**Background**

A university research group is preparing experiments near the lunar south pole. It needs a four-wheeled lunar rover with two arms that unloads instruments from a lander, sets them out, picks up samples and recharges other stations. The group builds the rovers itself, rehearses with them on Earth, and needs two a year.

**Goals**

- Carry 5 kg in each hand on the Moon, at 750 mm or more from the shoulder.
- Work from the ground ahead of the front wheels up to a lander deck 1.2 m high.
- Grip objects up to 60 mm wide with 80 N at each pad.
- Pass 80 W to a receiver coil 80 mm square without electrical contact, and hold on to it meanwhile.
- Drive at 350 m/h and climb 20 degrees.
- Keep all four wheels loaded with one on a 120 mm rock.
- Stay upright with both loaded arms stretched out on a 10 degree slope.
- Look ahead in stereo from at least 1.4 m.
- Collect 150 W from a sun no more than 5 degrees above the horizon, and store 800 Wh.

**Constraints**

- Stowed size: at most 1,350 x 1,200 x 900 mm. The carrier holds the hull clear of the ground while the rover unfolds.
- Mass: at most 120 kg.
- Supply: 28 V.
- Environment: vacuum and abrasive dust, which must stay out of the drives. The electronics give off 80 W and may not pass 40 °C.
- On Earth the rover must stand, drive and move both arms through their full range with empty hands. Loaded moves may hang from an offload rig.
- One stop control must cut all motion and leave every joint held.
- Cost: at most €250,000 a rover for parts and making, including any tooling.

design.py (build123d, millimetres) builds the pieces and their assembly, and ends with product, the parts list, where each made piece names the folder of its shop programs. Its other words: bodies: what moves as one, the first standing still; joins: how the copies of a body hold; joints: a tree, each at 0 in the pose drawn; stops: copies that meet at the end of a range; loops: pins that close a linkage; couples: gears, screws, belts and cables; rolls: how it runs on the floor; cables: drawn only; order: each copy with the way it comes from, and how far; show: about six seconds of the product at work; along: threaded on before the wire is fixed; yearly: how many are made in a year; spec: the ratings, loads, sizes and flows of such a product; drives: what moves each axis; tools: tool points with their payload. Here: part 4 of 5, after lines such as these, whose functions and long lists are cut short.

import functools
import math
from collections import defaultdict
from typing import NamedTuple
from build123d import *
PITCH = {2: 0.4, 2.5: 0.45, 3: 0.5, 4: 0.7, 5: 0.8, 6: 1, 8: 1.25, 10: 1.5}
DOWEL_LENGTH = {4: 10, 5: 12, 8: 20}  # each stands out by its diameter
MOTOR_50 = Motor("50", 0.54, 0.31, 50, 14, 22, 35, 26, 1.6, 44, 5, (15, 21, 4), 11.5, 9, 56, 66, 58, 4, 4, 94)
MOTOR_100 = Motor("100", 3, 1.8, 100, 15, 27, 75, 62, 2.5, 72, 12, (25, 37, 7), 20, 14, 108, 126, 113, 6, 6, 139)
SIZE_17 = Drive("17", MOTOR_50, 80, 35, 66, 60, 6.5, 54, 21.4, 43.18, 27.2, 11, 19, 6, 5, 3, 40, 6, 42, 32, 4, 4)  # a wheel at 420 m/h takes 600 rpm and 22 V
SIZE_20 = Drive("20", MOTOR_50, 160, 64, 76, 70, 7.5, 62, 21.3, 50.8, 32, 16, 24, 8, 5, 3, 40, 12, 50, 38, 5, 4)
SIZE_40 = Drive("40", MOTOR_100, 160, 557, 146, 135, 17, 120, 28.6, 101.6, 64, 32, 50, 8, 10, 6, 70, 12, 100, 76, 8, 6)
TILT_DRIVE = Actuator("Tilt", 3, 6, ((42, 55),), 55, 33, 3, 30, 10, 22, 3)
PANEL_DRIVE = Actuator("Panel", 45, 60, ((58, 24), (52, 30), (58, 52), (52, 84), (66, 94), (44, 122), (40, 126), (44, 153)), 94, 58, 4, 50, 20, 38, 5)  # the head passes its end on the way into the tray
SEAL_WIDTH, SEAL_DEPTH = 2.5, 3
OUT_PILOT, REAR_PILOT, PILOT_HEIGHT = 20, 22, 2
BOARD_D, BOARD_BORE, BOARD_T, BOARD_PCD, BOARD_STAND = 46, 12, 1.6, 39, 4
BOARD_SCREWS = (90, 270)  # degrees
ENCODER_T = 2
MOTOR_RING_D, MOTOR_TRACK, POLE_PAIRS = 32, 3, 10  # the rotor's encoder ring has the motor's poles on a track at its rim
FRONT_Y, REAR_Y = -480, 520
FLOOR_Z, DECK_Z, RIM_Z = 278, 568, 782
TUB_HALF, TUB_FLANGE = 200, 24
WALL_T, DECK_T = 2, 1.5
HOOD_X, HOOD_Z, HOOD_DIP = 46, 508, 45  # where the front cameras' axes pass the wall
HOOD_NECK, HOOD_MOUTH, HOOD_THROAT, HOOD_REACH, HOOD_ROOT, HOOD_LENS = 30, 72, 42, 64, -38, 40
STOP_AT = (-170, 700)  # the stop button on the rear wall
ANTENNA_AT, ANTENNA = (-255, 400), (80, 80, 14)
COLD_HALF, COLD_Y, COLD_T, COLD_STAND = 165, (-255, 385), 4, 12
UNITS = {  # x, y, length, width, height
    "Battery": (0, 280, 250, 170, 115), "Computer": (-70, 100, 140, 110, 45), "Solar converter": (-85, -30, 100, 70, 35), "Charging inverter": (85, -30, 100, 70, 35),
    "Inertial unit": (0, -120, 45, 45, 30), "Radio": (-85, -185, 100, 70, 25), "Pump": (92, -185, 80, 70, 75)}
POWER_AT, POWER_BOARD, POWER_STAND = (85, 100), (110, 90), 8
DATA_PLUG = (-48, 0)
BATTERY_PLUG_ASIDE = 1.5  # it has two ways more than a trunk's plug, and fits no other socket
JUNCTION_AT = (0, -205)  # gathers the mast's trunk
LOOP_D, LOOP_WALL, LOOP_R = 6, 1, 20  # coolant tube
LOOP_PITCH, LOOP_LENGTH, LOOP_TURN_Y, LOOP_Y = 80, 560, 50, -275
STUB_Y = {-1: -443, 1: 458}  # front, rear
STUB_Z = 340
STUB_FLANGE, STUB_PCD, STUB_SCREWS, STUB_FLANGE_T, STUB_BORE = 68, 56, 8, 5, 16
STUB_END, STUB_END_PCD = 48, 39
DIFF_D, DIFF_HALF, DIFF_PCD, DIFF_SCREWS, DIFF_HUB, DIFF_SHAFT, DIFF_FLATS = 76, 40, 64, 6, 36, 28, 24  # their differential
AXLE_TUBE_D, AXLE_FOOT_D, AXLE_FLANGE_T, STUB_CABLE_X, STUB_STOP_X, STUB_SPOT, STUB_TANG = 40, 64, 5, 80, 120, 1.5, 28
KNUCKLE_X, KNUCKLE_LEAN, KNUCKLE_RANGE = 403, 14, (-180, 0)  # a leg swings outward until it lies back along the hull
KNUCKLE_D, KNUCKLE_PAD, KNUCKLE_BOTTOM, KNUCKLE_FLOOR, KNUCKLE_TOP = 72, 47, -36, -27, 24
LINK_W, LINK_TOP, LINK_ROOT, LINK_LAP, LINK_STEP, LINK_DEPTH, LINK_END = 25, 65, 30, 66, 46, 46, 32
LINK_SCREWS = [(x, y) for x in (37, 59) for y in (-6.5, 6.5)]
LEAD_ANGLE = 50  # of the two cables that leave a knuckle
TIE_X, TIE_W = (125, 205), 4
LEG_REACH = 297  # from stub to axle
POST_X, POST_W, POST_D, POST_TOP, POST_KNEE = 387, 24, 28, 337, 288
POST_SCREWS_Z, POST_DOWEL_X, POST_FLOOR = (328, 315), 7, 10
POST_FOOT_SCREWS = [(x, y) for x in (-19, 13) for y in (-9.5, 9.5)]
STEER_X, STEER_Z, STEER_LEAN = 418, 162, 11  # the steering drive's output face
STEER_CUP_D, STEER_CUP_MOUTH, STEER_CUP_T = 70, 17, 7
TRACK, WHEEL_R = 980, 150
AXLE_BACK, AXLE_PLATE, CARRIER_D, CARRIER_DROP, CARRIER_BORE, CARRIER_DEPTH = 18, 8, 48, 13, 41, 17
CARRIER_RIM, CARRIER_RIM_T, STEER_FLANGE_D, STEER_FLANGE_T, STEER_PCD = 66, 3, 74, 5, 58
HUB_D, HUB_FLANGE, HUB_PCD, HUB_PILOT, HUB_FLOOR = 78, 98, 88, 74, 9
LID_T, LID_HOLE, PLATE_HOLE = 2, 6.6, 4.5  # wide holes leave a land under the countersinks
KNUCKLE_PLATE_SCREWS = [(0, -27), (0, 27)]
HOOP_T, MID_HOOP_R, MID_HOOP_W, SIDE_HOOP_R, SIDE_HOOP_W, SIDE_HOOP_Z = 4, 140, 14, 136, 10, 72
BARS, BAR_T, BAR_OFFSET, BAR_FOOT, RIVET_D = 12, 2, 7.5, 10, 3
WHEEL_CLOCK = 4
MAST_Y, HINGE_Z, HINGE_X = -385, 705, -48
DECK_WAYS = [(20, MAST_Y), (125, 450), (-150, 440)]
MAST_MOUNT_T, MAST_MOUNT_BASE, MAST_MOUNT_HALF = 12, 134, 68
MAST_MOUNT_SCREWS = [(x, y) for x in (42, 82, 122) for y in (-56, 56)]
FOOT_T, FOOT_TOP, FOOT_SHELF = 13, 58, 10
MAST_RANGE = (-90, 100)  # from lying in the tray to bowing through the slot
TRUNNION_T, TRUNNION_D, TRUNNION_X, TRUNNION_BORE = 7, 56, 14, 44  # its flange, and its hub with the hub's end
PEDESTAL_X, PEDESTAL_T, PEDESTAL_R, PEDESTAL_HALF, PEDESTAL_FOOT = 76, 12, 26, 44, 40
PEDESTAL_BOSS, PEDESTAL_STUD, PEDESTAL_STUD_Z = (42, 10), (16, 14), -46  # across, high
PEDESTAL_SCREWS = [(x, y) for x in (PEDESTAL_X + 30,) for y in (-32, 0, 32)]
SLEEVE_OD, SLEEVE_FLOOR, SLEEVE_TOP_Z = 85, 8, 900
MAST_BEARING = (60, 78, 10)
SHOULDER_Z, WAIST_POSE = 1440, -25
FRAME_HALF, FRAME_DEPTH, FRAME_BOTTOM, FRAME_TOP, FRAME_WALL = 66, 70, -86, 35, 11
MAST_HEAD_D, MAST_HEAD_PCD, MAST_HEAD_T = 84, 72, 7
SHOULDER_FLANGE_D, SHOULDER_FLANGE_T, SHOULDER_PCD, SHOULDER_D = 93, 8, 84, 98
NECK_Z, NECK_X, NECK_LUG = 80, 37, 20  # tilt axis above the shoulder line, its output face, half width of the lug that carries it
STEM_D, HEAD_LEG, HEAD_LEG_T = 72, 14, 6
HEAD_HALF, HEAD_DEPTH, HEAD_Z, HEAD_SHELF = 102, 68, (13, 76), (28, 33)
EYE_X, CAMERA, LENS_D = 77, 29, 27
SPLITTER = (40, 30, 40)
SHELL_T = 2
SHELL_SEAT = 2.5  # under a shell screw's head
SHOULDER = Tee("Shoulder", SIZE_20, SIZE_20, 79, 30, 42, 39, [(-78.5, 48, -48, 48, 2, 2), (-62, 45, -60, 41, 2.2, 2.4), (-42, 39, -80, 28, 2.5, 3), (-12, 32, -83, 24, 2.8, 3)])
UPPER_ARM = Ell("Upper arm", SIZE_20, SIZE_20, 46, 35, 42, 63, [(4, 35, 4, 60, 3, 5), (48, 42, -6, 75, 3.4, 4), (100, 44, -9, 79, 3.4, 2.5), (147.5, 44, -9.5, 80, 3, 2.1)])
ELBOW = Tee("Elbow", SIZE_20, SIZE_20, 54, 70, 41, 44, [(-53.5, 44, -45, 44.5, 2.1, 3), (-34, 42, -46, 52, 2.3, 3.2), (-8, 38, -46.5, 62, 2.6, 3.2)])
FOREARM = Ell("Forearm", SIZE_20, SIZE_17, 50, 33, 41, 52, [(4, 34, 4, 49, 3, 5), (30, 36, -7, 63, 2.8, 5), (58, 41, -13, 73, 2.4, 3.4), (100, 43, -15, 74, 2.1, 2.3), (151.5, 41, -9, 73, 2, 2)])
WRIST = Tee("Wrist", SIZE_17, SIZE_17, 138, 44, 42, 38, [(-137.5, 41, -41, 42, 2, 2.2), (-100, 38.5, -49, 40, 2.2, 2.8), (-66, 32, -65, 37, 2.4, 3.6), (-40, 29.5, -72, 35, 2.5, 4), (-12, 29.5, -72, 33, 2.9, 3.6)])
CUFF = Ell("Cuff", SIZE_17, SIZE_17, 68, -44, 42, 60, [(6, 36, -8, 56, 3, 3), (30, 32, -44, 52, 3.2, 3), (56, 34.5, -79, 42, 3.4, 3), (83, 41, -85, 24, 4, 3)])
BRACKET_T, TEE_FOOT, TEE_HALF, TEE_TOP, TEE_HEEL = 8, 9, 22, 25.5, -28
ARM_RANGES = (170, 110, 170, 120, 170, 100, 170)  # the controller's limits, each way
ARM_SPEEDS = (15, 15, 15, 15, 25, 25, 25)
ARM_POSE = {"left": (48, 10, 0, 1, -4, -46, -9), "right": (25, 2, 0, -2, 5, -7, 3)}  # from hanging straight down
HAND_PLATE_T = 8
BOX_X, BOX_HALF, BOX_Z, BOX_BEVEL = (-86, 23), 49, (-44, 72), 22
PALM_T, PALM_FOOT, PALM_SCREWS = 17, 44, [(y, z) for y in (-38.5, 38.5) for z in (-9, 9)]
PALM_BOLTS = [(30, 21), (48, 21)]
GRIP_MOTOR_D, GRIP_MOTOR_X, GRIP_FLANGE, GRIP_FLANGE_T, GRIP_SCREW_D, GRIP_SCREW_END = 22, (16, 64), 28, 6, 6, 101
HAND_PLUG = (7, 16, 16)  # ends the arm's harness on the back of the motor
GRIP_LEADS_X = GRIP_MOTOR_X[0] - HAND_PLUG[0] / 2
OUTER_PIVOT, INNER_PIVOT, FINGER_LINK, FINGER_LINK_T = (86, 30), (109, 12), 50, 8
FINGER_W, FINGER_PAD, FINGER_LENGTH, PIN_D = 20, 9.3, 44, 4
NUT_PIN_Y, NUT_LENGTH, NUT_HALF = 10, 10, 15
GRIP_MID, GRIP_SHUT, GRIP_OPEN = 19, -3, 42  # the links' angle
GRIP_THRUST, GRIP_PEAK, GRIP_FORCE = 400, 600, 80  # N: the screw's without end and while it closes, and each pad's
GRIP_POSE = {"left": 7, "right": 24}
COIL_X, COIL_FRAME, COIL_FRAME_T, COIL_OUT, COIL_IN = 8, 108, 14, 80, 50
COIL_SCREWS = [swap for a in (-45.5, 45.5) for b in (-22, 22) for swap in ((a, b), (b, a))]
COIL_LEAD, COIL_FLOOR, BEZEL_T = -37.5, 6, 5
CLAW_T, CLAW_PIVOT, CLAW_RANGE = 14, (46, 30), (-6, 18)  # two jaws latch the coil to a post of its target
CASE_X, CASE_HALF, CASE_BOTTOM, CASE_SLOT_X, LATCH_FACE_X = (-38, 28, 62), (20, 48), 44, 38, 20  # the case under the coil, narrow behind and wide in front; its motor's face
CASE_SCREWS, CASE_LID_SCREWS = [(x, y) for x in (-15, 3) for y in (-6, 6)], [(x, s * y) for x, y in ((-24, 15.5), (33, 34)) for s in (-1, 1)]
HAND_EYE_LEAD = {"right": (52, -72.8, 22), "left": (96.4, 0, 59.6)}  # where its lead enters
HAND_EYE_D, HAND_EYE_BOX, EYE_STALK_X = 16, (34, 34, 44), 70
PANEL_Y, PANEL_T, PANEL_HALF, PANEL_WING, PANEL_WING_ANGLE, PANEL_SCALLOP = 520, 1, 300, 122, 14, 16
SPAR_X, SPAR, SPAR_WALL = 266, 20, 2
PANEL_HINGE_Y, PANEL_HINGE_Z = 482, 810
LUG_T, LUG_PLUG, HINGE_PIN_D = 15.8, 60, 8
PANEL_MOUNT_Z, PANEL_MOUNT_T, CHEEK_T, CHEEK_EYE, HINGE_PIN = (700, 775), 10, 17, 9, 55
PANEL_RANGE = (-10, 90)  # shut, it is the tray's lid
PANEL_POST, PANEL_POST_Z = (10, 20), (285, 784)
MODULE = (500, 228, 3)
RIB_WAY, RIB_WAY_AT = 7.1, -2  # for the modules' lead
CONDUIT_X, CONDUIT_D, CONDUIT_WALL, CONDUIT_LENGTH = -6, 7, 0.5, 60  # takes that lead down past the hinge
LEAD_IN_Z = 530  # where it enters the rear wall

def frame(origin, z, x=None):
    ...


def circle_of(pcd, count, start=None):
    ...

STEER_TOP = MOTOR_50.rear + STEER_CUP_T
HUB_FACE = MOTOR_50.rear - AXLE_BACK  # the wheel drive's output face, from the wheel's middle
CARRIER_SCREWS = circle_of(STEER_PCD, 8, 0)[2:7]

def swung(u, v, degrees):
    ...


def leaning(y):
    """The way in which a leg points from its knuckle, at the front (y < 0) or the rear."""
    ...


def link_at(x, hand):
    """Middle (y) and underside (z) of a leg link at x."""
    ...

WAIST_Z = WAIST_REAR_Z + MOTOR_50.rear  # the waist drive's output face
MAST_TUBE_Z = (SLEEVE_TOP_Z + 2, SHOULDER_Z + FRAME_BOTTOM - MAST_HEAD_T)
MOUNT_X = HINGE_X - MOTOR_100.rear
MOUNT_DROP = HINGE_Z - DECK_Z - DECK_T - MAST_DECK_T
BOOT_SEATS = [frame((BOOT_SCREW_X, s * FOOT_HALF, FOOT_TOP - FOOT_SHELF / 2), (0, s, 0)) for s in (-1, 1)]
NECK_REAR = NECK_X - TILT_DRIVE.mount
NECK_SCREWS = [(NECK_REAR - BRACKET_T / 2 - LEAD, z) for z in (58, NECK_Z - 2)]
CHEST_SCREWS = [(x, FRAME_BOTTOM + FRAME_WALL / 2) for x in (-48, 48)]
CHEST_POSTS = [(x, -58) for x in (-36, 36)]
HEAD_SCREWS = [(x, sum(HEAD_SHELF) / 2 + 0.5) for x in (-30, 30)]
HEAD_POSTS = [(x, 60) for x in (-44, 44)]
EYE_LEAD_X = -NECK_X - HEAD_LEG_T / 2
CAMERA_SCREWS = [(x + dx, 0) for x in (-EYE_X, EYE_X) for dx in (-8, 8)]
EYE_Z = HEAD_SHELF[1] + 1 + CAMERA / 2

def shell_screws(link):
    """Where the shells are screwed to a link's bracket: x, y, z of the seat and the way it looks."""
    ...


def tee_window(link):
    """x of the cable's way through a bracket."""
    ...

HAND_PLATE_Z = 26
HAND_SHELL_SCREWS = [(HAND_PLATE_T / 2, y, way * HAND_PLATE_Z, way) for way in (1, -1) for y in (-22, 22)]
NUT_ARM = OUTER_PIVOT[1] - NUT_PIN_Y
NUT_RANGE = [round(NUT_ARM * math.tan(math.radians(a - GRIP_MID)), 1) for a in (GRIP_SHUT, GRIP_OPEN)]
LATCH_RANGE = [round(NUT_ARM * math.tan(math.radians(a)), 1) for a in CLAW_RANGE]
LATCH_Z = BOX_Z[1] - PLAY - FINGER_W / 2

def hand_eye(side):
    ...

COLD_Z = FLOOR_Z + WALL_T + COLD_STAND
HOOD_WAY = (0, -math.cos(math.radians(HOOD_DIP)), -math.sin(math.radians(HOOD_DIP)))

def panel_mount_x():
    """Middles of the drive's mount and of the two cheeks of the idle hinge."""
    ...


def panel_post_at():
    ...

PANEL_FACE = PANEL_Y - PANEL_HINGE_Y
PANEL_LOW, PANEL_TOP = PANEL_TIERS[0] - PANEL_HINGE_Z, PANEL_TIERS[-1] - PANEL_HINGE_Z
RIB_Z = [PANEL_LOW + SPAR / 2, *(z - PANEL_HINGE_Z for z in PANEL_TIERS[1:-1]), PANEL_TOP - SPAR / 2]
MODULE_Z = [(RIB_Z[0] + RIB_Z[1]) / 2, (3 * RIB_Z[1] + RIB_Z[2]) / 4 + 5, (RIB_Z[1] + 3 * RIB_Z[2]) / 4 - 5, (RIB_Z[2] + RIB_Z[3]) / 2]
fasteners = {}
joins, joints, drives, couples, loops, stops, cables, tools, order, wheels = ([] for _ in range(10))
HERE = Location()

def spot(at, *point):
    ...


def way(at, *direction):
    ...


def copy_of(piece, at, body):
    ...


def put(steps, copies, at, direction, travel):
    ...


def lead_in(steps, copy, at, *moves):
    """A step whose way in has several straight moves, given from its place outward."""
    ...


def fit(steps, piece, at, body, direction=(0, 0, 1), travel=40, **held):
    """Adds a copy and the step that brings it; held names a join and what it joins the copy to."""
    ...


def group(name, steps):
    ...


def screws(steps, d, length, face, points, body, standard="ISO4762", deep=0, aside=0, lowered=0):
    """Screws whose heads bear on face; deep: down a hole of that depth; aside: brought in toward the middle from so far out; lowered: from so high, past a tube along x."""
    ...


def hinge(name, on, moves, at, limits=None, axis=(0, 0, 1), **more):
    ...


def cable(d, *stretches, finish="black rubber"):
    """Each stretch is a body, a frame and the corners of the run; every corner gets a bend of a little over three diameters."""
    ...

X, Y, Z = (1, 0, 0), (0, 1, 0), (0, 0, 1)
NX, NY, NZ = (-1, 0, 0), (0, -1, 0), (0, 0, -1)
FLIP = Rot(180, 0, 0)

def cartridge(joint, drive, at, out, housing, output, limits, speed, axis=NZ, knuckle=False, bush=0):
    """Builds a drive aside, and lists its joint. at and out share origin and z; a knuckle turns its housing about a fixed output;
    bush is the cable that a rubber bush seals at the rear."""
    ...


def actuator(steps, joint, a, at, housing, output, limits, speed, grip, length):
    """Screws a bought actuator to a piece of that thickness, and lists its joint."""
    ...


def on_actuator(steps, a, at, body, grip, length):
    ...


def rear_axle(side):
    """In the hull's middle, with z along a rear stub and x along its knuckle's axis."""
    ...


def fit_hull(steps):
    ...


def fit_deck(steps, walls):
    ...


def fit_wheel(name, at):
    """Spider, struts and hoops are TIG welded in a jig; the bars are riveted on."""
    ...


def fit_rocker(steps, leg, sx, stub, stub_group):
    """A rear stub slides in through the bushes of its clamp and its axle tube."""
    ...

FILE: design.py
def fit_leg(steps, sx, sy):
    leg = f"{'front' if sy < 0 else 'rear'} {'left' if sx > 0 else 'right'}"
    link, carrier, wheel, hand, y = f"{leg} leg", f"{leg} carrier", f"{leg} wheel", sx * sy, STUB_Y[sy] + sy * LEG_REACH
    lean, tip = math.radians(KNUCKLE_LEAN), math.radians(STEER_LEAN)
    stub_body, root = ("hull", frame((sx * TUB_HALF, STUB_Y[sy], STUB_Z), (sx, 0, 0), leaning(sy))) if sy < 0 else (f"{leg} stub", rear_axle(sx) * Pos(0, 0, TUB_HALF))
    knuckle = frame((sx * KNUCKLE_X, STUB_Y[sy], STUB_Z), (0, sy * math.sin(lean), math.cos(lean)), leaning(sy))
    cup = knuckle * Rot(0, 0, -90 * hand)
    steer = frame((sx * STEER_X, y, STEER_Z), (-sx * math.sin(tip), 0, math.cos(tip)), (sx * math.cos(tip), 0, math.sin(tip)))
    upright, post = frame((sx * STEER_X, y, STEER_Z), Z, (sx, 0, 0)), steer * Pos(0, 0, STEER_TOP)
    axle = frame((sx * TRACK / 2, y, WHEEL_R), (sx, 0, 0), (0, 1, 0)) * Rot(0, 0, WHEEL_CLOCK)
    hub = frame((sx * (TRACK / 2 + HUB_FACE), y, WHEEL_R), (-sx, 0, 0), Y)
    floor, side = Pos(0, 0, KNUCKLE_FLOOR), "A" if hand > 0 else "B"

    swing = cartridge(f"{leg} knuckle", SIZE_17, knuckle * floor, cup * floor, link, stub_body, KNUCKLE_RANGE, 2, (0, 0, hand), knuckle=True)
    steering = cartridge(f"{leg} steering", SIZE_17, steer, steer, link, carrier, (-90, 90), 10, Z)
    rolling = cartridge(wheel, SIZE_17, hub, axle * Pos(0, 0, HUB_FACE) * FLIP, carrier, wheel, None, 45, (0, 0, -sx))
    cage, part = fit_wheel(wheel, axle), []
    fit(part, "Hub carrier", upright, carrier)
    put(part, rolling.group, hub, NZ, 20)
    rolling.to_carrier(part, AXLE_PLATE, 16)
    post_steps = []
    fit(post_steps, "Steering cup", steer, link)
    knee = fit(post_steps, f"Steering post {side}", post, link)
    screws(post_steps, 4, 12, steer * Pos(0, 0, MOTOR_50.rear) * FLIP, POST_FOOT_SCREWS, link, "ISO10642")
    put(post_steps, steering.group, steer, NZ, 90)
    steering.to_carrier(post_steps, STEER_CUP_T - 2, 14)
    fit(post_steps, "Steering flange", steer, carrier, NZ, 20)
    steering.to_load(post_steps, STEER_FLANGE_T + PILOT_HEIGHT, 16)
    put(post_steps, group(carrier, part), steer, NZ, 30)
    screws(post_steps, 4, 8, steer * Pos(0, 0, -STEER_FLANGE_T - CARRIER_RIM_T) * FLIP, CARRIER_SCREWS, carrier)
    part = []
    beam = fit(part, f"Leg link {side}", knuckle, link)
    for s in (-1, 1):
        fit(part, "Pin 4x10", frame((sx * POST_X + s * POST_DOWEL_X, y + sy * (4 - POST_D / 2), sum(POST_SCREWS_Z) / 2), (0, -sy, 0)), link, NZ, 15, press=beam)
    put(post_steps, group(f"{leg} link", part), HERE, (0, -sy, 0), 20)
    screws(post_steps, 5, 20, frame((sx * POST_X, y + sy * (POST_FLOOR - POST_D / 2), 0), (0, sy, 0), (-sy, 0, 0)), [(0, z) for z in POST_SCREWS_Z], link)
    leg_group, part = group(link, post_steps), []
    fit(part, "Knuckle cup", cup, stub_body)
    put(part, swing.group, cup, Z, 70)
    swing.to_load(part, KNUCKLE_FLOOR - KNUCKLE_BOTTOM - 4, 12)
    fit(part, "Knuckle plate", cup * Pos(0, 0, KNUCKLE_BOTTOM), stub_body, NZ, 10)
    screws(part, 3, 6, cup * Pos(0, 0, KNUCKLE_BOTTOM - LID_T) * FLIP, KNUCKLE_PLATE_SCREWS, stub_body, "ISO10642")
    bench = []
    stub = fit(bench, "Front stub" if sy < 0 else "Rear stub", root, stub_body)
    put(bench, group(f"{leg} knuckle cup", part), root, Z, 20)
    screws(bench, 4, 12, cup * frame((-KNUCKLE_PAD - STUB_FLANGE_T, 0, 0), NX, Y), circle_of(STUB_END_PCD, STUB_SCREWS), stub_body, aside=30)
    if sy < 0:
        put(steps, group(f"{leg} stub", bench), root, Z, 70)
        screws(steps, 4, 14, root * Pos(0, 0, STUB_FLANGE_T), circle_of(STUB_PCD, STUB_SCREWS), "hull", deep=10, aside=24)
    else:
        fit_rocker(steps, leg, sx, stub, group(stub_body, bench))
    put(steps, leg_group, knuckle, Z, 60)
    screws(steps, 4, 25, knuckle * Pos(0, 0, LINK_TOP - 3), LINK_SCREWS, link)
    put(steps, cage, axle, Z, 190)
    rolling.to_load(steps, HUB_FLOOR - LID_T - 4, 10)
    fit(steps, "Hub lid", axle * Pos(0, 0, HUB_FACE + HUB_FLOOR - LID_T), wheel)
    screws(steps, 4, 10, axle * Pos(0, 0, HUB_FACE + HUB_FLOOR), [(0, 0)], wheel, "ISO10642")
    for x, size in zip(TIE_X, ("long", "short")):
        tie = copy_of(f"Cable tie {size}", knuckle * Pos(x, link_at(x, hand)[0], 0), link)
        steps.append({"put": [tie], "in_place": "tied"})
        joins.append([tie, beam, "tie"])
    steps.append({"put": [potting := copy_of("Potting", post, link)], "in_place": "poured"})
    joins.append([potting, knee, "glue"])
    leg_cables(leg, sx, sy, cup, knuckle, post, steer, swing, steering, rolling)


def fit_mast(steps):
    base = Pos(MOUNT_X, MAST_Y, HINGE_Z)
    fit(steps, "Mast mount", base, "hull", Z, 220)
    screws(steps, 6, 20, base * Pos(0, 0, MAST_MOUNT_T - MOUNT_DROP), MAST_MOUNT_SCREWS, "hull")
    pivot = Pos(0, MAST_Y, HINGE_Z)
    fold = cartridge("mast", SIZE_40, frame((HINGE_X, MAST_Y, HINGE_Z), NX, Y), frame((HINGE_X, MAST_Y, HINGE_Z), NX, Z), "hull", "mast", MAST_RANGE, 2, bush=6)
    put(steps, fold.group, HERE, X, 20)
    fold.to_carrier(steps, MAST_MOUNT_T, 25)
    top, turned = Pos(0, MAST_Y, WAIST_Z), Rot(0, 0, WAIST_POSE)
    waist = cartridge("waist", SIZE_20, top * FLIP, top * turned * FLIP, "mast", "torso", (-90 - WAIST_POSE, 90 - WAIST_POSE), 10, bush=6)
    part = []
    foot = fit(part, "Mast foot", pivot, "mast")
    fit(part, "Cable bush 12x6", pivot * frame((HINGE_X + FOOT_T - 4, 0, 0), X), "mast", Z, 10, press=foot)
    sleeve = fit(part, "Mast sleeve", pivot * Pos(0, 0, FOOT_TOP), "mast")
    put(part, waist.group, HERE, Z, 140)
    waist.to_carrier(part, SLEEVE_FLOOR + FOOT_SHELF, 28)
    put(steps, group("mast foot", part), HERE, X, 20)
    fit(steps, "Mast trunnion", pivot * frame((0, 0, 0), X, Z), "mast", Z, 90)
    fold.to_load(steps, FOOT_T + TRUNNION_T, 35, deep=90, aside=10, lowered=220)
    fit(steps, "Mast boot", pivot, "mast", Z, 210)
    for seat in BOOT_SEATS:
        screws(steps, 3, 8, pivot * seat * Pos(0, 0, SHELL_T), [(0, 0)], "mast")
    part = []
    pedestal = fit(part, "Mast pedestal", pivot, "hull")
    fit(part, "Journal bush", pivot * frame((PEDESTAL_X - PEDESTAL_BOSS[1] + 1, 0, 0), X), "hull", NZ, 25, press=pedestal)
    lead_in(steps, group("mast pedestal", part), HERE, (30, 0, 0), (0, 0, 220))
    screws(steps, 6, 16, pivot * Pos(0, 0, BRACKET_T - MOUNT_DROP), PEDESTAL_SCREWS, "hull")
    heel = fit(steps, "Mast heel", top * turned, "torso", Z, 60)
    waist.to_load(steps, BRACKET_T, 16)
    waist.seal(steps, heel, 6)
    seat = Pos(0, MAST_Y, SLEEVE_TOP_Z - MAST_BEARING[2])
    outer, inner = copy_of("Mast bearing outer ring", seat, "mast"), copy_of("Mast bearing inner ring", seat, "torso")
    put(steps, [outer, inner], HERE, Z, 60)
    joins.extend([[outer, sleeve, "glue"], [inner, heel, "glue"]])
    tube = fit(steps, "Mast tube", Pos(0, MAST_Y, MAST_TUBE_Z[0]), "torso", glue=heel)
    fit(steps, "Mast head", Pos(0, MAST_Y, MAST_TUBE_Z[1]) * turned, "torso", glue=tube)
    torso = Pos(0, MAST_Y, SHOULDER_Z) * turned
    mast_cables(pivot, torso, fold, waist)
    return torso


def fit_torso(steps, torso):
    """The arms are joined to the shoulder frame on a bench; the head follows on the mast."""
    neck, part = torso * Pos(0, 0, NECK_Z), []
    shoulders = fit(part, "Shoulder frame", torso, "torso")
    fit(part, "Bus splitter", torso * Pos(0, 0, FRAME_TOP - 6), "torso", Y, 60, glue=shoulders)
    tilt = neck * frame((NECK_X, 0, 0), NX, Z)
    actuator(part, "head", TILT_DRIVE, tilt, "torso", "head", (-45, 45), 10, BRACKET_T, 14)
    for side in ARM_POSE:
        fit_arm(part, torso, side)
    put(steps, group("upper body", part), torso, Z, 60)
    screws(steps, 5, 16, torso * Pos(0, 0, FRAME_BOTTOM - MAST_HEAD_T) * FLIP, circle_of(MAST_HEAD_PCD, 4), "torso", aside=20)
    part = []
    fit(part, "Head bracket", neck, "head")
    cameras = [fit(part, "Head camera", neck * frame((x, 0, EYE_Z), NY, X), "head", Y) for x in (-EYE_X, EYE_X)]
    screws(part, 3, 10, neck * Pos(0, 0, HEAD_SHELF[0]) * FLIP, CAMERA_SCREWS, "head")
    lead_in(steps, group("camera bar", part), neck, (7, 0, 0), (0, 0, 80))
    on_actuator(steps, TILT_DRIVE, tilt, "head", HEAD_LEG_T, 12)
    fit(steps, "Back shell", torso, "torso", Y, 70)
    screws(steps, 3, 10, torso * frame((0, FRAME_DEPTH / 2 + 4, 0), Y, NX), CHEST_SCREWS, "torso")
    fit(steps, "Chest shell", torso, "torso", NY, 70)
    screws(steps, 2.9, 13, torso * frame((0, 4, 0), Y, NX), CHEST_POSTS, "torso", "TAPPING")
    for piece, s in (("Neck shell rear", 1), ("Neck shell front", -1)):
        fit(steps, piece, torso, "torso", (0, s, 0), 70)
        screws(steps, 3, 8, torso * frame((0, s * (NECK_LUG + SHELL_SEAT), 0), (0, s, 0), (-s, 0, 0)), [(-s * x, z) for x, z in NECK_SCREWS], "torso", deep=8)
    fit(steps, "Nape shell", neck, "head", Y, 50)
    screws(steps, 3, 10, neck * frame((0, TEE_HALF + 4, 0), Y, NX), HEAD_SCREWS, "head")
    fit(steps, "Face shell", neck, "head", NY, 50)
    screws(steps, 2.9, 13, neck * frame((0, 4, 0), Y, NX), HEAD_POSTS, "head", "TAPPING")
    for x, camera in zip((-EYE_X, EYE_X), cameras):
        fit(steps, "Lens 27", neck * frame((x, -HEAD_DEPTH / 2 - 2, EYE_Z), NY), "head", Z, 10, glue=camera)
    head_cables(torso, neck)


def fit_shells(steps, link, at, body):
    for piece, side in (("belly", -1), ("hood", 1)):
        moves = [(0, 0, -8), (160, 0, 0)] if link in (UPPER_ARM, FOREARM) and side < 0 else [(0, 0, 100 * side)]
        lead_in(steps, copy_of(f"{link.name} {piece}", at, body), at, *moves)
        seats = [(x, y * side, z) for x, y, z, looks in shell_screws(link) if looks == side]
        screws(steps, 3, 8, at * Pos(0, 0, seats[0][2] + side * SHELL_SEAT) * (FLIP if side < 0 else HERE), [seat[:2] for seat in seats], body, deep=30)


def fit_spindle(steps, name, at, hand, face_x, nut_x, ends, guide):
    """A geared motor with its screw and the nut with two pins, along x; lists the nut's slide, which ends in the guide."""
    face, nut_at, nut_body, spindle_body = at * frame((face_x, 0, 0), X, Y), at * Pos(nut_x, 0, 0), f"{name} nut", f"{name} spindle"
    motor, spindle = copy_of("Grip motor", face, hand), copy_of("Grip spindle", face, spindle_body)
    put(steps, [motor, spindle], at, Z, 30)
    nut = fit(steps, "Grip nut", nut_at, nut_body, X, 30)
    for s in (-1, 1):
        fit(steps, "Pin 4x20", nut_at * Pos(0, s * NUT_PIN_Y, -FINGER_W / 2), nut_body, Z, 25, press=nut)
    joints.append({"name": name, "type": "slide", "on": hand, "moves": nut_body, "at": spot(nut_at, 0, 0, 0), "axis": way(at, *X), "range": ends})
    hinge(spindle_body, hand, spindle_body, face)
    couples.append({"follows": spindle_body, "drive": name, "ratio": -360 / PITCH[GRIP_SCREW_D], "between": [spindle, nut]})
    stops.extend({"joint": name, "at": end, "between": [nut, guide]} for end in ends)
    drives.append({"joint": name, "by": [motor, spindle], "rated": GRIP_THRUST, "peak": GRIP_PEAK, "speed": 2.5, "brake": True})
    return motor


def fit_charging_head(steps, at, hand):
    """The case is bolted to the hand's plate, and the coil's frame to the case."""
    level, pad, part = at * Pos(0, 0, LATCH_Z), at * Pos(COIL_X, 0, BOX_Z[1]), []
    case = fit(steps, "Claw case", at, hand)
    screws(steps, 4, 14, level * Pos(0, 0, -GRIP_MOTOR_D / 2 - 0.5), CASE_SCREWS, hand, "ISO10642", deep=25)
    fit_spindle(part, "latch", level, hand, LATCH_FACE_X, CLAW_PIVOT[0], LATCH_RANGE, case)
    put(steps, group("latch drive", part), at, Z, 30)
    for s, piece, body in ((1, "Claw A", "first claw"), (-1, "Claw B", "second claw")):
        pivot = level * Pos(CLAW_PIVOT[0], s * CLAW_PIVOT[1])
        fit(steps, piece, pivot, body, (0, s, 0), 50)
        fit(steps, "Pin 4x20", pivot * Pos(0, 0, -FINGER_W / 2), hand, Z, 25, press=case)
        hinge(body, hand, body, pivot, (CLAW_RANGE[0] - 1, CLAW_RANGE[1] + 1), (0, 0, s))
        loops.append({"type": "slot", "between": [body, "latch nut"], "at": spot(level, CLAW_PIVOT[0], s * NUT_PIN_Y, 0), "axis": way(at, *Z), "along": way(at, *Y)})
    holder = fit(steps, "Coil frame", pad, hand)
    screws(steps, 3, 10, at * Pos(0, 0, BOX_Z[1] + SHELL_SEAT), CASE_LID_SCREWS, hand, deep=10)
    fit(steps, "Charging coil", pad * Pos(0, 0, COIL_FLOOR), hand, glue=holder)
    fit(steps, "Coil bezel", pad * Pos(0, 0, COIL_FRAME_T - BEZEL_T), hand)
    screws(steps, 2.5, 10, pad * Pos(0, 0, COIL_FRAME_T), COIL_SCREWS, hand)


def fit_hand(steps, side, at, roll):
    hand, nut_body = roll.output, f"{side} grip nut"
    plate = fit(steps, "Coil post" if side == "right" else "Hand plate", at, hand, X, 30)
    roll.to_load(steps, HAND_PLATE_T - 4.2, 12)
    roll.seal(steps, plate, 4.5)
    part, drive_steps = [], []
    lower = fit(part, "Palm", at * FLIP, hand)
    pose = GRIP_POSE[side]
    travel = NUT_ARM * math.tan(math.radians(pose - GRIP_MID))
    upper = copy_of("Palm", at, hand)
    motor = fit_spindle(drive_steps, f"{side} grip", at, hand, GRIP_MOTOR_X[1], OUTER_PIVOT[0] + travel, [round(end - travel, 2) for end in NUT_RANGE], upper)
    fit(drive_steps, "Hand plug", at * Pos(GRIP_LEADS_X, 0, 0), hand, NX, 10, glue=motor)
    put(part, group(f"{side} grip drive", drive_steps), at, Z, 40)
    put(part, upper, at, Z, 30)
    reach = swung(FINGER_LINK, 0, pose)
    for half, word in ((at, "first"), (at * FLIP, "second")):
        screws(part, 4, 18, half * Pos(0, 0, PALM_T - 7), PALM_BOLTS, hand)
        outer, inner, finger = (f"{side} {word} {what}" for what in ("outer link", "inner link", "finger"))
        outer_at, inner_at = half * Pos(*OUTER_PIVOT), half * Pos(*INNER_PIVOT)
        fit(part, "Outer link", outer_at * Rot(0, 0, pose), outer, (*swung(0, 1, -GRIP_MID), 0), 40)
        fit(part, "Inner link", inner_at * Rot(0, 0, pose), inner, X, 30)
        tip = fit(part, "Finger", inner_at * Pos(*reach), finger, X, 40)
        for pivot in (outer_at, inner_at):
            fit(part, "Pin 4x20", pivot * Pos(0, 0, -FINGER_W / 2), hand, Z, 25, press=[lower, upper])
            fit(part, "Pin 4x20", pivot * Pos(*reach, -FINGER_W / 2), finger, Z, 25, press=tip)
        hinge(outer, hand, outer, outer_at, (GRIP_SHUT - pose - 1, GRIP_OPEN - pose + 1))
        hinge(inner, hand, inner, inner_at, (GRIP_SHUT - pose - 1, GRIP_OPEN - pose + 1))
        hinge(finger, outer, finger, outer_at * Pos(*reach), (pose - GRIP_OPEN - 1, pose - GRIP_SHUT + 1))
        loops.append({"between": [finger, inner], "at": spot(inner_at, *reach, 0), "axis": way(at, *Z)})
        loops.append({"type": "slot", "between": [outer, nut_body], "at": spot(half, OUTER_PIVOT[0] + travel, NUT_PIN_Y, 0), "axis": way(at, *Z), "along": way(half, *swung(0, 1, pose - GRIP_MID), 0)})
    put(steps, group(f"{side} gripper", part), at, X, 20)
    screws(steps, 4, 16, at * frame((0, 0, 0), NX, Y), PALM_SCREWS, hand, aside=20)
    tools.append({"on": upper, "at": spot(at, INNER_PIVOT[0] + reach[0] + FINGER_LENGTH / 2, 0, 0), "payload_kg": 5})  # on the Moon, where no drive needs half its rated torque; on the Earth, full reach needs an offload
    for piece, looks in ((f"Hand belly {side}", -1), (f"Hand hood {side}", 1)):
        shell = fit(steps, piece, at, hand, (0, 0, looks), 80)
        screws(steps, 3, 8, (at if looks > 0 else at * FLIP) * Pos(0, 0, HAND_PLATE_Z + SHELL_SEAT), [(x, y) for x, y, _, w in HAND_SHELL_SCREWS if w == looks], hand, deep=50)
    camera = fit(steps, "Hand camera", at * hand_eye(side) * Pos(0, 0, -40), hand, Z, 45, glue=shell)
    fit(steps, "Lens 14", at * hand_eye(side), hand, Z, 10, glue=camera)
    if side == "right":
        fit_charging_head(steps, at, hand)
    hand_cables(side, at, hand)


def fit_arm(steps, torso, side):
    s, pose = 1 if side == "left" else -1, ARM_POSE[side]
    names = [f"{side} {n}" for n in ("shoulder", "upper arm", "elbow", "forearm", "wrist", "cuff", "hand")]
    straight = (0, 90, 0, 0, 0, 0, 0)  # the middle of each range, from hanging down
    limits = [(mid - span - q, mid + span - q) for mid, span, q in zip(straight, ARM_RANGES, pose)]
    seat = torso * frame((s * FRAME_HALF, 0, 0), (s, 0, 0), Y)
    face = seat * Pos(0, 0, SHOULDER_FLANGE_T + MOTOR_50.rear)
    at = torso * Pos(s * (FRAME_HALF + SHOULDER_FLANGE_T + MOTOR_50.rear + SHOULDER.reach), 0, 0) * Rot(-pose[0], 0, 0) * frame((0, 0, 0), NY, (s, 0, 0))
    roll = cartridge(f"{side} 1", SHOULDER.roll, face * FLIP, at * frame((-SHOULDER.reach, 0, 0), NX, NZ), "torso", names[0], limits[0], ARM_SPEEDS[0], (0, 0, s), bush=4.5)
    part = []
    fit(part, "Shoulder flange", seat, "torso")
    put(part, roll.group, seat, Z, 20)
    roll.to_carrier(part, SHOULDER_FLANGE_T - 4.5, 12)
    put(steps, group(f"{side} shoulder root", part), seat, Z, 20)
    screws(steps, 4, 14, seat * Pos(0, 0, SHOULDER_FLANGE_T), circle_of(SHOULDER_PCD, 4), "torso")
    fit(steps, "Shoulder sleeve", seat * Pos(0, 0, SHOULDER_FLANGE_T), "torso", Z, 100)
    screws(steps, 3, 10, seat * Pos(0, 0, SHOULDER_FLANGE_T + 4), circle_of(SHOULDER_PCD, 2, 0), "torso")
    run = [("torso", torso, (s * SPLITTER[0] / 2, 0, 0)), *roll.through()]
    for k, tee, ell, after in ((1, SHOULDER, UPPER_ARM, ELBOW), (3, ELBOW, FOREARM, WRIST), (5, WRIST, CUFF, None)):
        down = -1 if tee is ELBOW else 1  # the elbow's output looks the other way
        bracket = fit(steps, f"{tee.name} bracket", at, names[k - 1], X, 20)
        roll.to_load(steps, TEE_FOOT, 18 if tee.roll is SIZE_20 else 16)
        roll.seal(steps, bracket, 4.5)
        face = at * Pos(0, 0, tee.out)
        ell_at = face * Rot(0, 0, s * down * (pose[k] - straight[k]))
        pitch = cartridge(f"{side} {k + 1}", tee.pitch, face * FLIP, ell_at * FLIP, names[k - 1], names[k], limits[k], ARM_SPEEDS[k], (0, 0, -s * down), bush=4.5)
        put(steps, pitch.group, at, Z, 100)
        pitch.to_carrier(steps, BRACKET_T, 16)
        fit_shells(steps, tee, at, names[k - 1])
        run += [tee_run(tee, at, names[k - 1]), *pitch.through()]
        face = ell_at * Pos(ell.ring + BRACKET_T + MOTOR_50.rear, 0, ell.axis)
        turned = face * Rot(-pose[k + 1], 0, 0)
        roll = cartridge(f"{side} {k + 2}", ell.roll, face * frame((0, 0, 0), NX, Y), turned * frame((0, 0, 0), NX, Z), names[k], names[k + 1], limits[k + 1], ARM_SPEEDS[k + 1], Z, bush=4.5)
        part = []
        bracket = fit(part, f"{ell.name} bracket", ell_at, names[k])
        pitch.seal(part, bracket, 4.5)
        put(part, roll.group, ell_at, X, 20)
        roll.to_carrier(part, BRACKET_T, 16)
        put(steps, group(names[k], part), ell_at, Z, 20)
        pitch.to_load(steps, BRACKET_T, 16)
        fit_shells(steps, ell, ell_at, names[k])
        run += [ell_run(ell, ell_at, names[k]), *roll.through()]
        at = turned * Pos(after.reach, 0, 0) * FLIP if after else turned
    cable(4.5, *run, (names[-1], at, (GRIP_MOTOR_X[0] - HAND_PLUG[0], 0, 0)))
    fit_hand(steps, side, at, roll)


def fit_panel(steps):
    axis, part = Pos(0, PANEL_HINGE_Y, PANEL_HINGE_Z), []

    def on_axis(x):
        return axis * frame((x, 0, 0), X, Y)

    mount_x, *cheek_x = panel_mount_x()
    face = axis * frame((SPAR_X - LUG_T / 2, 0, 0), NX, Y)
    fit(part, "Panel mount", on_axis(mount_x), "hull")
    actuator(part, "panel", PANEL_DRIVE, face, "hull", "panel", PANEL_RANGE, 1, PANEL_MOUNT_T, 18)
    put(steps, group("panel hinge", part), HERE, NY, 60)
    x, y = panel_post_at()
    screws(steps, 5, 18, frame((x - PANEL_POST[0] / 2, y, 0), NX, Z), [(z, 0) for z in PANEL_MOUNT_Z], "hull")
    cheeks = [fit(steps, "Hinge cheek", on_axis(x), "hull", NX, 30) for x in cheek_x]
    screws(steps, 5, 12, frame((0, REAR_Y, 0), Y, NX), [(-x, z) for x in cheek_x for z in PANEL_MOUNT_Z], "hull")
    lugs = [fit(steps, "Driven lug", on_axis(SPAR_X), "panel")]
    on_actuator(steps, PANEL_DRIVE, face, "panel", LUG_T - 7, 18)
    part = []
    lugs.append(fit(part, "Idle lug", on_axis(-SPAR_X), "panel"))
    fit(part, "Hinge bush", on_axis(-SPAR_X - 7.5), "panel", press=lugs[1])
    put(steps, group("idle lug", part), HERE, Z, 40)
    fit(steps, "Pin 8x55", on_axis(-SPAR_X - HINGE_PIN / 2), "hull", NZ, 60, press=cheeks)
    part, back = [], PANEL_FACE + PANEL_T
    spars = [fit(part, "Panel spar", axis * Pos(x, back + SPAR / 2, PANEL_LOW), "panel", Y) for x in (SPAR_X, -SPAR_X)]
    ribs = [fit(part, "Panel rib", axis * frame((SPAR / 2 - SPAR_X, back + SPAR / 2, z), X, Y), "panel", X, weld=spars) for z in RIB_Z]
    lead = axis * Pos(CONDUIT_X, back + SPAR / 2 - RIB_WAY_AT)
    fit(part, "Panel conduit", lead * Pos(0, 0, PANEL_LOW + SPAR - CONDUIT_LENGTH), "panel", NZ, 25, glue=ribs[0])
    for z, rib in zip(RIB_Z[1:-1], ribs[1:]):
        fit(part, "Cable bush 7x5", lead * Pos(0, 0, z - SPAR / 2), "panel", Z, 25, press=rib)
    sheet = fit(part, "Panel sheet", axis, "panel", NY, glue=spars + ribs)
    fit(part, "Panel blanket", axis, "panel", NY, glue=sheet)
    for z in MODULE_Z:
        fit(part, "Solar module", axis * frame((0, back, z), Y, X), "panel", glue=sheet)
    put(steps, group("panel", part), HERE, Z, LUG_PLUG + 10)
    joins.extend([spar, lug, "glue"] for spar, lug in zip(spars, lugs))
    panel_cables(axis)


# ================================================================ harness
POWER = Pos(*POWER_AT, COLD_Z + COLD_T + POWER_STAND + BOARD_T)
TERMINALS = {name: ((k % 6 - 2.5) * 15 - BATTERY_PLUG_ASIDE * (name == "Battery"), (k // 6 - 0.5) * 76, 11) for k, name in enumerate(
    ("front right", "front left", "mast", "Solar converter", "Charging inverter", "Pump", "Computer", "Battery", "rear right", "rear left", "panel", "stop"))}


def terminal(name, rise):
    """A cable's start, straight up from its plug on the power board."""
    x, y, z = TERMINALS[name]
    return "hull", POWER, (x, y, z), (x, y, rise)


def socket(name, x, y, rise):
    """A cable's end, straight down into a socket on top of a unit; rise counts from the power board."""
    u, v, _, _, height = UNITS[name]
    return "hull", HERE, (u + x, v + y, POWER.position.Z + rise), (u + x, v + y, COLD_Z + COLD_T + height)


def junction(x, y, rise):
    """A cable's end, straight down into the splitter on the cold plate."""
    u, v = JUNCTION_AT
    return "hull", HERE, (u + x, v + y, POWER.position.Z + rise), (u + x, v + y, COLD_Z + COLD_T + SPLITTER[2])


def leaving(stretch):
    return *stretch[:2], *stretch[:1:-1]


def hull_cables():
    cable(8, terminal("Battery", 175), socket("Battery", 10, -70, 175), finish="red rubber")
    cable(4, terminal("Computer", 60), socket("Computer", 50, 38, 60))
    cable(5, terminal("Solar converter", 65), socket("Solar converter", 30, 20, 65))
    cable(4, terminal("Charging inverter", 50), socket("Charging inverter", 22, 20, 50))
    cable(5, terminal("mast", 105), junction(0, 8, 105))
    cable(3, leaving(socket("Charging inverter", -35, -20, 85)), junction(12, 8, 85), finish="red rubber")
    cable(3, leaving(socket("Computer", 35, -45, 70)), junction(-12, 8, 70), finish="grey rubber")
    cable(3, terminal("Pump", 90), socket("Pump", 30, 20, 90))
    cable(3, leaving(socket("Computer", 55, -45, 85)), socket("Inertial unit", 0, 10, 85), finish="grey rubber")
    cable(3, leaving(socket("Computer", -60, -45, 60)), socket("Radio", -40, 20, 60), finish="grey rubber")
    cable(3, leaving(socket("Computer", 60, 0, 50)), ("hull", POWER, (*DATA_PLUG, 50), (*DATA_PLUG, 9)), finish="grey rubber")
    for s in (-1, 1):
        back = frame((s * HOOD_X, FRONT_Y, HOOD_Z), HOOD_WAY, X)
        cable(3, ("hull", back, (0, 0, HOOD_ROOT), (0, 0, HOOD_ROOT - 20)), ("hull", HERE, (s * HOOD_X, -330, 470)), socket("Computer", 15 * s, -45, 120), finish="grey rubber")
    x, y = DECK_WAYS[2]
    cable(3, terminal("stop", 165), ("hull", HERE, (x + 3, y, POWER.position.Z + 165), (x + 3, y, DECK_Z + 50), (STOP_AT[0], y, STOP_AT[1]), (STOP_AT[0], REAR_Y - 40, STOP_AT[1])), finish="yellow rubber")
    (x, y), (u, v), over = DECK_WAYS[2], ANTENNA_AT, DECK_Z + 30
    cable(3, leaving(socket("Radio", -20, 20, 205)), ("hull", HERE, (x - 3.5, y, POWER.position.Z + 205), (x - 3.5, y, over), (u + 85, v + 10, over), (u + 60, v, DECK_Z + 8), (u + ANTENNA[0] / 2, v, DECK_Z + 8)))
    low, high, side, front = COLD_Z - LOOP_D / 2, DECK_Z + DECK_T - LOOP_D / 2, 1.5 * LOOP_PITCH, LOOP_Y - 45
    u, v, _, width, _ = UNITS["Pump"]
    hose = {"finish": "stainless steel"}
    cable(LOOP_D, ("hull", HERE, (u + 25, v - width / 2, 335), (u + 25, front, 335), (side, front, low), (side, LOOP_Y, low)), **hose)
    cable(LOOP_D, ("hull", HERE, (-side, LOOP_Y, low), (-side, front, low), (-side, front, high - 60), (-side, LOOP_Y + 15, high), (-side, LOOP_Y + 60, high)), **hose)
    cable(LOOP_D, ("hull", HERE, (side, LOOP_Y + 60, high), (side, LOOP_Y + 15, high), (u - 20, LOOP_Y, 350), (u - 20, v - width / 2, 350)), **hose)

def leg_cables(leg, sx, sy, cup, knuckle, post, steer, swing, steering, rolling):
    hand, rise, groove = sx * sy, 40 + 5 * sx if sy < 0 else 125 + 5 * sx, KNUCKLE_BOTTOM + 2.1
    y, high = STUB_Y[sy], POWER.position.Z + rise
    if sy < 0:
        inward = [("hull", HERE, (20 + sx * 3, -240, high), (sx * 3, y + 60, STUB_Z), (sx * 3, y, STUB_Z), (sx * TUB_HALF, y, STUB_Z))]
    else:
        inward = [("hull", HERE, (sx * STUB_CABLE_X, y - 50, high), (sx * STUB_CABLE_X, y + 25, high)), (swing.output, rear_axle(sx), (45, 0, STUB_CABLE_X), (0, 0, STUB_CABLE_X), (0, 0, TUB_HALF))]
    cable(4, terminal(leg, rise), *inward, (swing.output, cup, (-KNUCKLE_PAD - 30, 0, 3), (4.3 - KNUCKLE_PAD, 0, 3), (4.3 - KNUCKLE_PAD, 0, groove), (0, 0, groove), (0, 0, 0)), swing.end())
    for s in (-1, 1):
        out = knuckle * Rot(0, 0, s * LEAD_ANGLE) * Pos(0, 0, KNUCKLE_FLOOR + MOTOR_50.board_z - 2)
        under = [(x, link_at(x, hand)[0] + 3 * s, link_at(x, hand)[1] - 4.5) for x in (TIE_X[0] - 20, TIE_X[1] + 15)]
        runs = [(swing.housing, out, (BOARD_D / 2 - 3, 0, 0), (46, 0, 0)), (swing.housing, knuckle, (44, s * 32, 22), (78, s * 14, 8), *under),
                (swing.housing, HERE, (sx * (POST_X - 30 - 2.5 * s * hand), STUB_Y[sy] + sy * (LEG_REACH - 35 - 4 * s * hand), POST_TOP - 48)),
                (swing.housing, post, (-58 - 5 * s * hand, 2.2 * s, 5), (0, 2.2 * s, 5))]
        if s > 0:
            cable(4, *runs, (steering.housing, steer, (0, 2.2 * s, MOTOR_50.rear - 3)))
        else:
            cable(4, *runs, (steering.housing, steer, (0, 2 * s, MOTOR_50.rear - 12)), steering.through()[1], (steering.output, steer, (0, 0, WHEEL_R - STEER_Z - 1)), rolling.end())


def mast_cables(pivot, torso, fold, waist):
    x, y = DECK_WAYS[0]
    round_x, round_y, over = MOUNT_X - 45, MAST_Y + 100, DECK_Z + 45
    cable(6, leaving(junction(0, -7, 105)), ("hull", HERE, (x, y, POWER.position.Z + 105), (x, y, over), (x, round_y, over), (round_x, round_y, over), (round_x, MAST_Y, HINGE_Z)), *fold.through(),
          ("mast", pivot, (0, 0, 0)), *waist.through(), ("torso", torso, (0, 0, FRAME_TOP - 6 - SPLITTER[2])))


def head_cables(torso, neck):
    way_x = NECK_REAR - BRACKET_T - 4.5
    for y, *rest in ((-1.7, ("torso", neck, (way_x - 1, -1.7, 0), (NECK_REAR, -1.7, 0))),
                     (1.7, ("torso", neck, (way_x, 1.7, -18), (EYE_LEAD_X, 0, 0)), ("head", neck, (EYE_LEAD_X, 0, EYE_Z), (CAMERA / 2 - EYE_X, 0, EYE_Z)))):
        cable(3, ("torso", torso, (-SPLITTER[0] / 2, y, 12), (way_x, y, 12)), *rest)
    cable(3, ("head", neck, (CAMERA / 2 - EYE_X, -8, EYE_Z), (EYE_X - CAMERA / 2, -8, EYE_Z)))


def tee_run(tee, at, body):
    """From the roll joint's output, under the bracket, into the rear of the pitch drive."""
    x, low = tee_window(tee), tee.out - MOTOR_50.rear - BRACKET_T - 10
    return body, at, (min(x, 26 - tee.reach) if tee.reach > 60 else x, 0, 0), (x, 0, low + 22), (x + 4, 0, low), (0, 0, low)


def ell_run(ell, at, body):
    """From the pitch joint's output into the rear of the roll drive."""
    x, over = ell.ring - 17, BRACKET_T + 16
    return (body, at, (0, 0, ell.axis)) if ell.axis > 0 else (body, at, (0, 0, over), (x, 0, over), (x, 0, ell.axis))


def hand_cables(side, at, hand):
    tap, top, point = GRIP_LEADS_X, HAND_PLUG[2] / 2, HAND_EYE_LEAD[side]
    stalk = [(point[0], 0, 22)] if side == "right" else [(EYE_STALK_X, 0, 22), (EYE_STALK_X, 0, point[2])]
    cable(2, (hand, at, (tap, -1.3, top), (tap, -1.3, 22), *stalk, point), finish="grey rubber")
    if side == "right":  # round the post and up: the coil's pair, and the lead of the jaws' motor
        for s, x, z, finish in ((1, COIL_X + COIL_LEAD, BOX_Z[1] + COIL_FLOOR, "red rubber"), (-1, COIL_X + COIL_LEAD + 3.5, LATCH_Z - GRIP_MOTOR_D / 2, "black rubber")):
            cable(2, (hand, at, (tap + s * 1.05, 0.9, top), (tap + s * 1.05, 0.9, 30), (tap + s * 1.05, 31 + s, 34), (x, 31 + s, 36), (x, 0, 36), (x, 0, z)), finish=finish)


def panel_cables(axis):
    x, y = DECK_WAYS[1]
    cable(4, terminal("panel", 150), ("hull", HERE, (x, y, POWER.position.Z + 150), (x, y, PANEL_HINGE_Z - 110)), ("hull", axis, (x, 0, -60), (x, 0, -PANEL_DRIVE.steps[-1][0] / 2)))
    x, back, cells = CONDUIT_X, PANEL_FACE + PANEL_T + SPAR / 2 - RIB_WAY_AT, PANEL_FACE + PANEL_T + MODULE[2]
    grey = {"finish": "grey rubber"}
    ends = [(z - MODULE[1] / 2 + 30, z + MODULE[1] / 2 - 30) for z in MODULE_Z]
    cable(5, leaving(socket("Solar converter", -20, 20, LEAD_IN_Z - POWER.position.Z)), ("hull", HERE, (x, REAR_Y - 60, LEAD_IN_Z), (x, REAR_Y + 70, LEAD_IN_Z), (x, REAR_Y + 70, PANEL_HINGE_Z - 130)),  # a slack loop behind the wall
          ("panel", axis, (x, back, -50), (x, back, ends[0][0] - 15), (x, cells, ends[0][0])), **grey)
    for (_, below), (above, _) in zip(ends, ends[1:]):
        cable(5, ("panel", axis, (x, cells, below), (x, back, below + 15), (x, back, above - 15), (x, cells, above)), **grey)


def fit_rover():
    steps = []
    walls = fit_hull(steps)
    hull_cables()
    for sx, sy in ((1, -1), (-1, -1), (1, 1), (-1, 1)):
        fit_leg(steps, sx, sy)
    fit_deck(steps, walls)
    torso = fit_mast(steps)
    fit_torso(steps, torso)
    fit_panel(steps)
    order.extend(steps)


fit_rover()

# ================================================================ materials and bought parts
ALLOY, STRONG, SHEET, NYLON = "aluminium 6061-T6", "aluminium 7075-T6", "aluminium 5052-H32", "PA12"
GOLD, FOIL, GREY, BRIGHT = "gold", "silver", "#85827d anodised aluminium", "aluminium"
SIZES, MOTORS, LINKS = (SIZE_17, SIZE_20, SIZE_40), (MOTOR_50, MOTOR_100), (SHOULDER, UPPER_ARM, ELBOW, FOREARM, WRIST, CUFF)
MADE = [
    (SHEET, GOLD, ["Tub", "Front wall", "Rear wall", "Tray side", "Deck", "Panel sheet"]),
    ("PET", GOLD, [f"{where} blanket" for where in ("Front", "Rear", "Floor", "Side", "Wing", "Tray", "Panel")]),
    (ALLOY, GOLD, ["Camera hood", "Mast bearer", "Panel post", "Axle tube", "Hinge cheek"]),
    (SHEET, "white paint", ["Radiator"]),
    (SHEET, BRIGHT, ["Knuckle plate"]),
    (SHEET, GREY, ["Wheel spider", "Wheel strut", "Middle hoop", "Side hoop", "Wheel bar", "Hub lid"]),
    (ALLOY, GREY, ["Front stub", "Rear stub", "Stub saddle", "Stub strap", "Knuckle cup", "Steering post A", "Steering post B", "Steering cup", "Hub carrier", "Hub drum",
                   "Lock cup", "Idle lug", "Driven lug", "Panel mount", "Mast mount", "Mast trunnion", "Mast pedestal"]),
    (STRONG, GREY, ["Leg link A", "Leg link B"]),
    (STRONG, FOIL, ["Mast foot"]),
    (STRONG, BRIGHT, ["Palm", "Outer link", "Inner link", "Finger", *(f"{link.name} bracket" for link in LINKS)]),
    (ALLOY, FOIL, ["Mast sleeve", "Mast tube"]),
    (ALLOY, BRIGHT, ["Cross tube", "Cross tube end", "Mast deck", "Cold plate", "Knuckle hub", "Knuckle lid", "Mast heel", "Mast head", "Shoulder frame", "Shoulder flange", "Head bracket", "Hand plate",
                     "Steering flange", "Coil post", "Claw case", "Coil frame", "Coil bezel", "Claw A", "Claw B", "Panel spar", "Panel rib",
                     *(f"{what} {d.name}" for what in ("Gear housing", "Motor housing") for d in SIZES), *(f"End cap {m.name}" for m in MOTORS)]),
    ("stainless steel 303", "stainless steel", [f"Rotor shaft {m.name}" for m in MOTORS]),
    ("stainless steel 304", "stainless steel", ["Coolant tube", "Panel conduit", *(f"Cable sleeve {m.name}" for m in MOTORS)]),
    ("phosphor bronze", "bronze", ["Grip nut"]),
    (NYLON, FOIL, ["Chest shell", "Back shell", "Face shell", "Nape shell", "Neck shell front", "Neck shell rear", "Shoulder sleeve", "Mast boot",
                   *(f"Hand {half} {side}" for half in ("hood", "belly") for side in ARM_POSE), *(f"{link.name} {half}" for link in LINKS for half in ("hood", "belly"))]),
    (NYLON, "black plastic", ["Camera block"]),
    ("FR4", "green", ["Driver board", "Power board"])]


def unit(name, finish, grams, material="steel", threads=()):
    return {"bought": name, "finish": finish, "material": material, "grams": grams, **({"threads": list(threads)} if threads else {})}


def tapped_at(d, points, z0, z1):
    return [{"male": False, "d": d, "pitch": PITCH[d], "from": [x, y, z0], "to": [x, y, z1]} for x, y in points]


def panel_thread(male, z0, z1):
    return {"male": male, "d": 22, "pitch": 1, "from": [0, 0, z0], "to": [0, 0, z1]}


def drive_parts():
    parts = {"Output encoder ring": unit("magnetic encoder ring 15 x 10 x 2, absolute, two poles across its diameter", "black", 2, "magnet SmCo")}
    for d, gear, bearing in zip(SIZES, ((75, 30, 45), (130, 56, 84), (850, 340, 510)), ((105, 125), (150, 160), (1050, 1100))):
        reducer = f"strain wave reducer, high-torque cup component set {d.name}, {d.ratio} to 1, large bore"
        rollers = f"crossed roller output bearing for size {d.name}, {d.body} outside, bolted rings"
        threads = tapped_at(d.out_screw, circle_of(d.out_pcd, d.out_count), 0, 2.4 * d.out_screw) + tapped_at(d.boss_screw, circle_of(d.boss_pcd, d.boss_count, 0), d.cup_z, d.cup_z - 1.6 * d.boss_screw)
        parts |= {f"{what} {d.name}": unit(reducer, "bright steel", grams) for what, grams in zip(("Circular spline", "Flexspline", "Wave generator"), gear)}
        parts |= {f"Output flange {d.name}": unit(rollers, "ground steel", bearing[0], "bearing steel", threads), f"Output race {d.name}": unit(rollers, "ground steel", bearing[1], "bearing steel"),
                  f"Lip seal {d.name}": unit(f"spring-loaded PTFE lip seal {d.hub} x {d.hub + 2 * SEAL_WIDTH:g} x {SEAL_DEPTH}", "white plastic", d.hub // 20, "PTFE")}
    for m, grams in zip(MOTORS, ((114, 49, 80, 12, 1.5, 2.5, 6), (509, 177, 520, 50, 8, 14, 6))):
        motor = f"frameless torque motor {m.od} x {m.stack}, bore {m.rotor_bore}, {POLE_PAIRS} pole pairs, {m.torque} N m, {m.per_amp} N m/A, 28 V, with thermistor"
        brake = f"spring-applied ring brake {1.2 * m.torque:.1f} N m, 24 V, {m.od + 1} x {m.brake}"
        ball = "thin section ball bearing {} x {} x {}".format(*m.ball)
        posts = tapped_at(2.5, circle_of(BOARD_PCD, len(BOARD_SCREWS), BOARD_SCREWS[0]), m.brake + BOARD_STAND, m.brake + BOARD_STAND - 7)
        parts |= {f"Stator {m.name}": unit(motor, "copper", grams[0]), f"Rotor {m.name}": unit(motor, "nickel", grams[1]),
                  f"Brake {m.name}": unit(brake, "blackened steel", grams[2], threads=posts), f"Brake disc {m.name}": unit(brake, "brass", grams[3]),
                  f"Shaft bearing {m.name} inner ring": unit(ball, "ground steel", grams[4], "bearing steel"), f"Shaft bearing {m.name} outer ring": unit(ball, "ground steel", grams[5], "bearing steel"),
                  f"Motor encoder ring {m.name}": unit(f"magnetic encoder ring {MOTOR_RING_D} x {m.ball[0]} x {ENCODER_T}, {POLE_PAIRS} pole pairs on a face track {MOTOR_TRACK} wide", "black", grams[6], "ferrite")}
    for a, name, grams in ((TILT_DRIVE, "strain wave servo actuator size 11, 100 to 1", (220, 40)), (PANEL_DRIVE, "geared servo motor 58 mm, 1000 to 1", (1250, 200))):
        name += f", brushless 28 V, {a.rated} N m, {a.peak} N m peak, with brake, encoders and CAN driver"
        parts |= {f"{a.name} drive case": unit(name, "stainless steel", grams[0], threads=tapped_at(a.mount_screw, circle_of(a.mount_pcd, 4), a.mount, a.mount - 2.25 * a.mount_screw)),
                  f"{a.name} drive flange": unit(name, "ground steel", grams[1], threads=tapped_at(a.out_screw, circle_of(a.out_pcd, a.out_count), 0, 2.4 * a.out_screw))}
    return parts


SPINDLE_DRIVE = "geared brushless DC motor 22 mm, 24 V 12 W, with driver, encoder and M6 threaded shaft"
DIFFERENTIAL = "planetary differential gearbox, two hollow hubs that turn opposite ways, 1 to 1, 120 N m"
BOUGHT = {
    **{name: {"bought": standard} for name, standard in fasteners.items()}, **drive_parts(),
    "Nut M6": {"bought": "ISO4032 M6"}, "Rivet": {"bought": f"RIVET {RIVET_D}x{HOOP_T + BAR_T}"}, "Pin 4x20": {"bought": "ISO2338 4x20"}, "Pin 8x55": {"bought": "ISO2338 8x55"},
    **{f"Pin {d}x{length}": {"bought": f"ISO2338 {d}x{length}"} for d, length in DOWEL_LENGTH.items()},
    **{f"Cable bush {d}x{hole}": unit(f"slit silicone cable bush {d} x {hole}", "black rubber", grams, "silicone") for d, hole, grams in ((6, 4, 0.05), (7, 5, 0.4), (12, 4.5, 0.3), (12, 6, 0.4), (16, 12, 0.5), (18, 4.5, 0.7), (18, 6, 0.7))},
    "Blanking plug": unit("silicone blanking plug 12", "black rubber", 0.3, "silicone"), "Potting": unit("silicone potting compound", "black rubber", 0.3, "silicone"),
    "Clinch nut": unit("self-clinching nut M3 for 1.5 sheet", "stainless steel", 0.4, threads=tapped_at(3, [(0, 0)], -1.5, 1.4)),
    "Hand plug": unit("potted harness splitter, one plug to three, 28 V 5 A", "black plastic", 3, "PA6"),
    "Hinge bush": unit("wrapped PTFE bush 8 x 10 x 15", "bronze", 3), "Journal bush": unit("wrapped PTFE bush 30 x 34 x 20", "bright steel", 29),
    "Differential case": unit(DIFFERENTIAL, "aluminium", 620, "aluminium", [t for s in (-1, 1) for t in tapped_at(5, circle_of(DIFF_PCD, DIFF_SCREWS), s * DIFF_HALF, s * (DIFF_HALF - 10))]),
    **{f"Differential hub {side}": unit(DIFFERENTIAL, "bright steel", 290) for side in ("left", "right")},
    "Mast bearing inner ring": unit("thin section bearing 60 x 78 x 10, radial, sealed", "ground steel", 45, "bearing steel"),
    "Mast bearing outer ring": unit("thin section bearing 60 x 78 x 10, radial, sealed", "ground steel", 60, "bearing steel"),
    "Grip motor": unit(SPINDLE_DRIVE, "black", 125), "Grip spindle": unit(SPINDLE_DRIVE, "bright steel", 11, threads=[{"male": True, "d": 6, "pitch": 1, "from": [0, 0, 1], "to": [0, 0, GRIP_SCREW_END - GRIP_MOTOR_X[1]]}]),
    "Charging coil": unit("litz wire coil on ferrite, 80 x 80, 100 W", "#a8975c plastic", 95, "copper"),
    "Head camera": unit("machine vision camera 29 x 29 with lens", "silver", 85, "aluminium", [{"male": False, "d": 3, "pitch": 0.5, "from": [x, -CAMERA / 2, 0], "to": [x, 6 - CAMERA / 2, 0]} for x in (-8, 8)]),
    "Front camera": unit("bullet camera 26 x 78", "black", 70, "aluminium"), "Hand camera": unit("bullet camera 16 x 40", "silver", 18, "aluminium"),
    "Lens 27": unit("coated window 27 x 2.5", "#1e6fb4 plastic", 3, "glass"), "Lens 14": unit("coated window 14 x 2.5", "#1e6fb4 plastic", 1, "glass"),
    "Solar module": unit("solar module 500 x 228, triple-junction cells, 45 W", "#141c46 plastic", 330, "glass"),
    "Battery": unit("lithium-ion battery 7S, 25.9 V 40 Ah, with protection, fuse, heater and thermistor", "blue paint", 7200, "aluminium"),
    "Computer": unit("vision and motion computer, 28 V 40 W, conduction cooled", "black paint", 950, "aluminium"),
    "Solar converter": unit("solar charge converter 28 V 250 W", "aluminium", 380, "aluminium"), "Charging inverter": unit("wireless charging inverter 28 V 100 W", "aluminium", 350, "aluminium"),
    "Inertial unit": unit("inertial measurement unit 5 V 1.5 W", "orange paint", 70, "aluminium"), "Radio": unit("UHF transceiver 28 V 12 W", "aluminium", 260, "aluminium"),
    "Pump": unit("coolant pump with reservoir and valve, 28 V 6 W", "stainless steel", 750),
    "Isolator": unit("glass-epoxy spacer 12 x 4.5 x 12", "#b9b36a plastic", 2, "glass epoxy"), "Board spacer": unit("aluminium spacer 6 x 3.2 x 8", "aluminium", 0.5, "aluminium"),
    "Cable tie long": unit("cable tie 4 x 200", "black plastic", 1, "PA6"), "Cable tie short": unit("cable tie 4 x 200", "black plastic", 1, "PA6"),
    "Bus splitter": unit("potted harness splitter, one plug to three, 28 V 15 A, CAN, Ethernet and a screened pair", "black plastic", 60, "PA6"),
    "Grommet": unit("rubber grommet 18 x 14 x 1.5", "black rubber", 2, "silicone"), "Stop button": unit("emergency stop button 22 mm, two channels, 24 V 3 A", "red plastic", 60, "PA6", [panel_thread(True, 0, -14)]),
    "Stop button nut": unit("panel nut M22 x 1", "black plastic", 3, "PA6", [panel_thread(False, 0, 6)]), "Antenna": unit("UHF patch antenna 80 x 80", "white plastic", 90, "ceramic")}


def arms(left, right):
    return {f"{side} {k + 1}": q for side, pose in (("left", left), ("right", right)) for k, q in enumerate(pose)}


def grippers(angle):
    return {f"{side} grip": round(NUT_ARM * (math.tan(math.radians(angle - GRIP_MID)) - math.tan(math.radians(pose - GRIP_MID))), 1) for side, pose in GRIP_POSE.items()}


def steered(angle):
    return {f"{end} {side} steering": angle * sign for end, sign in (("front", 1), ("rear", -1)) for side in ("left", "right")}
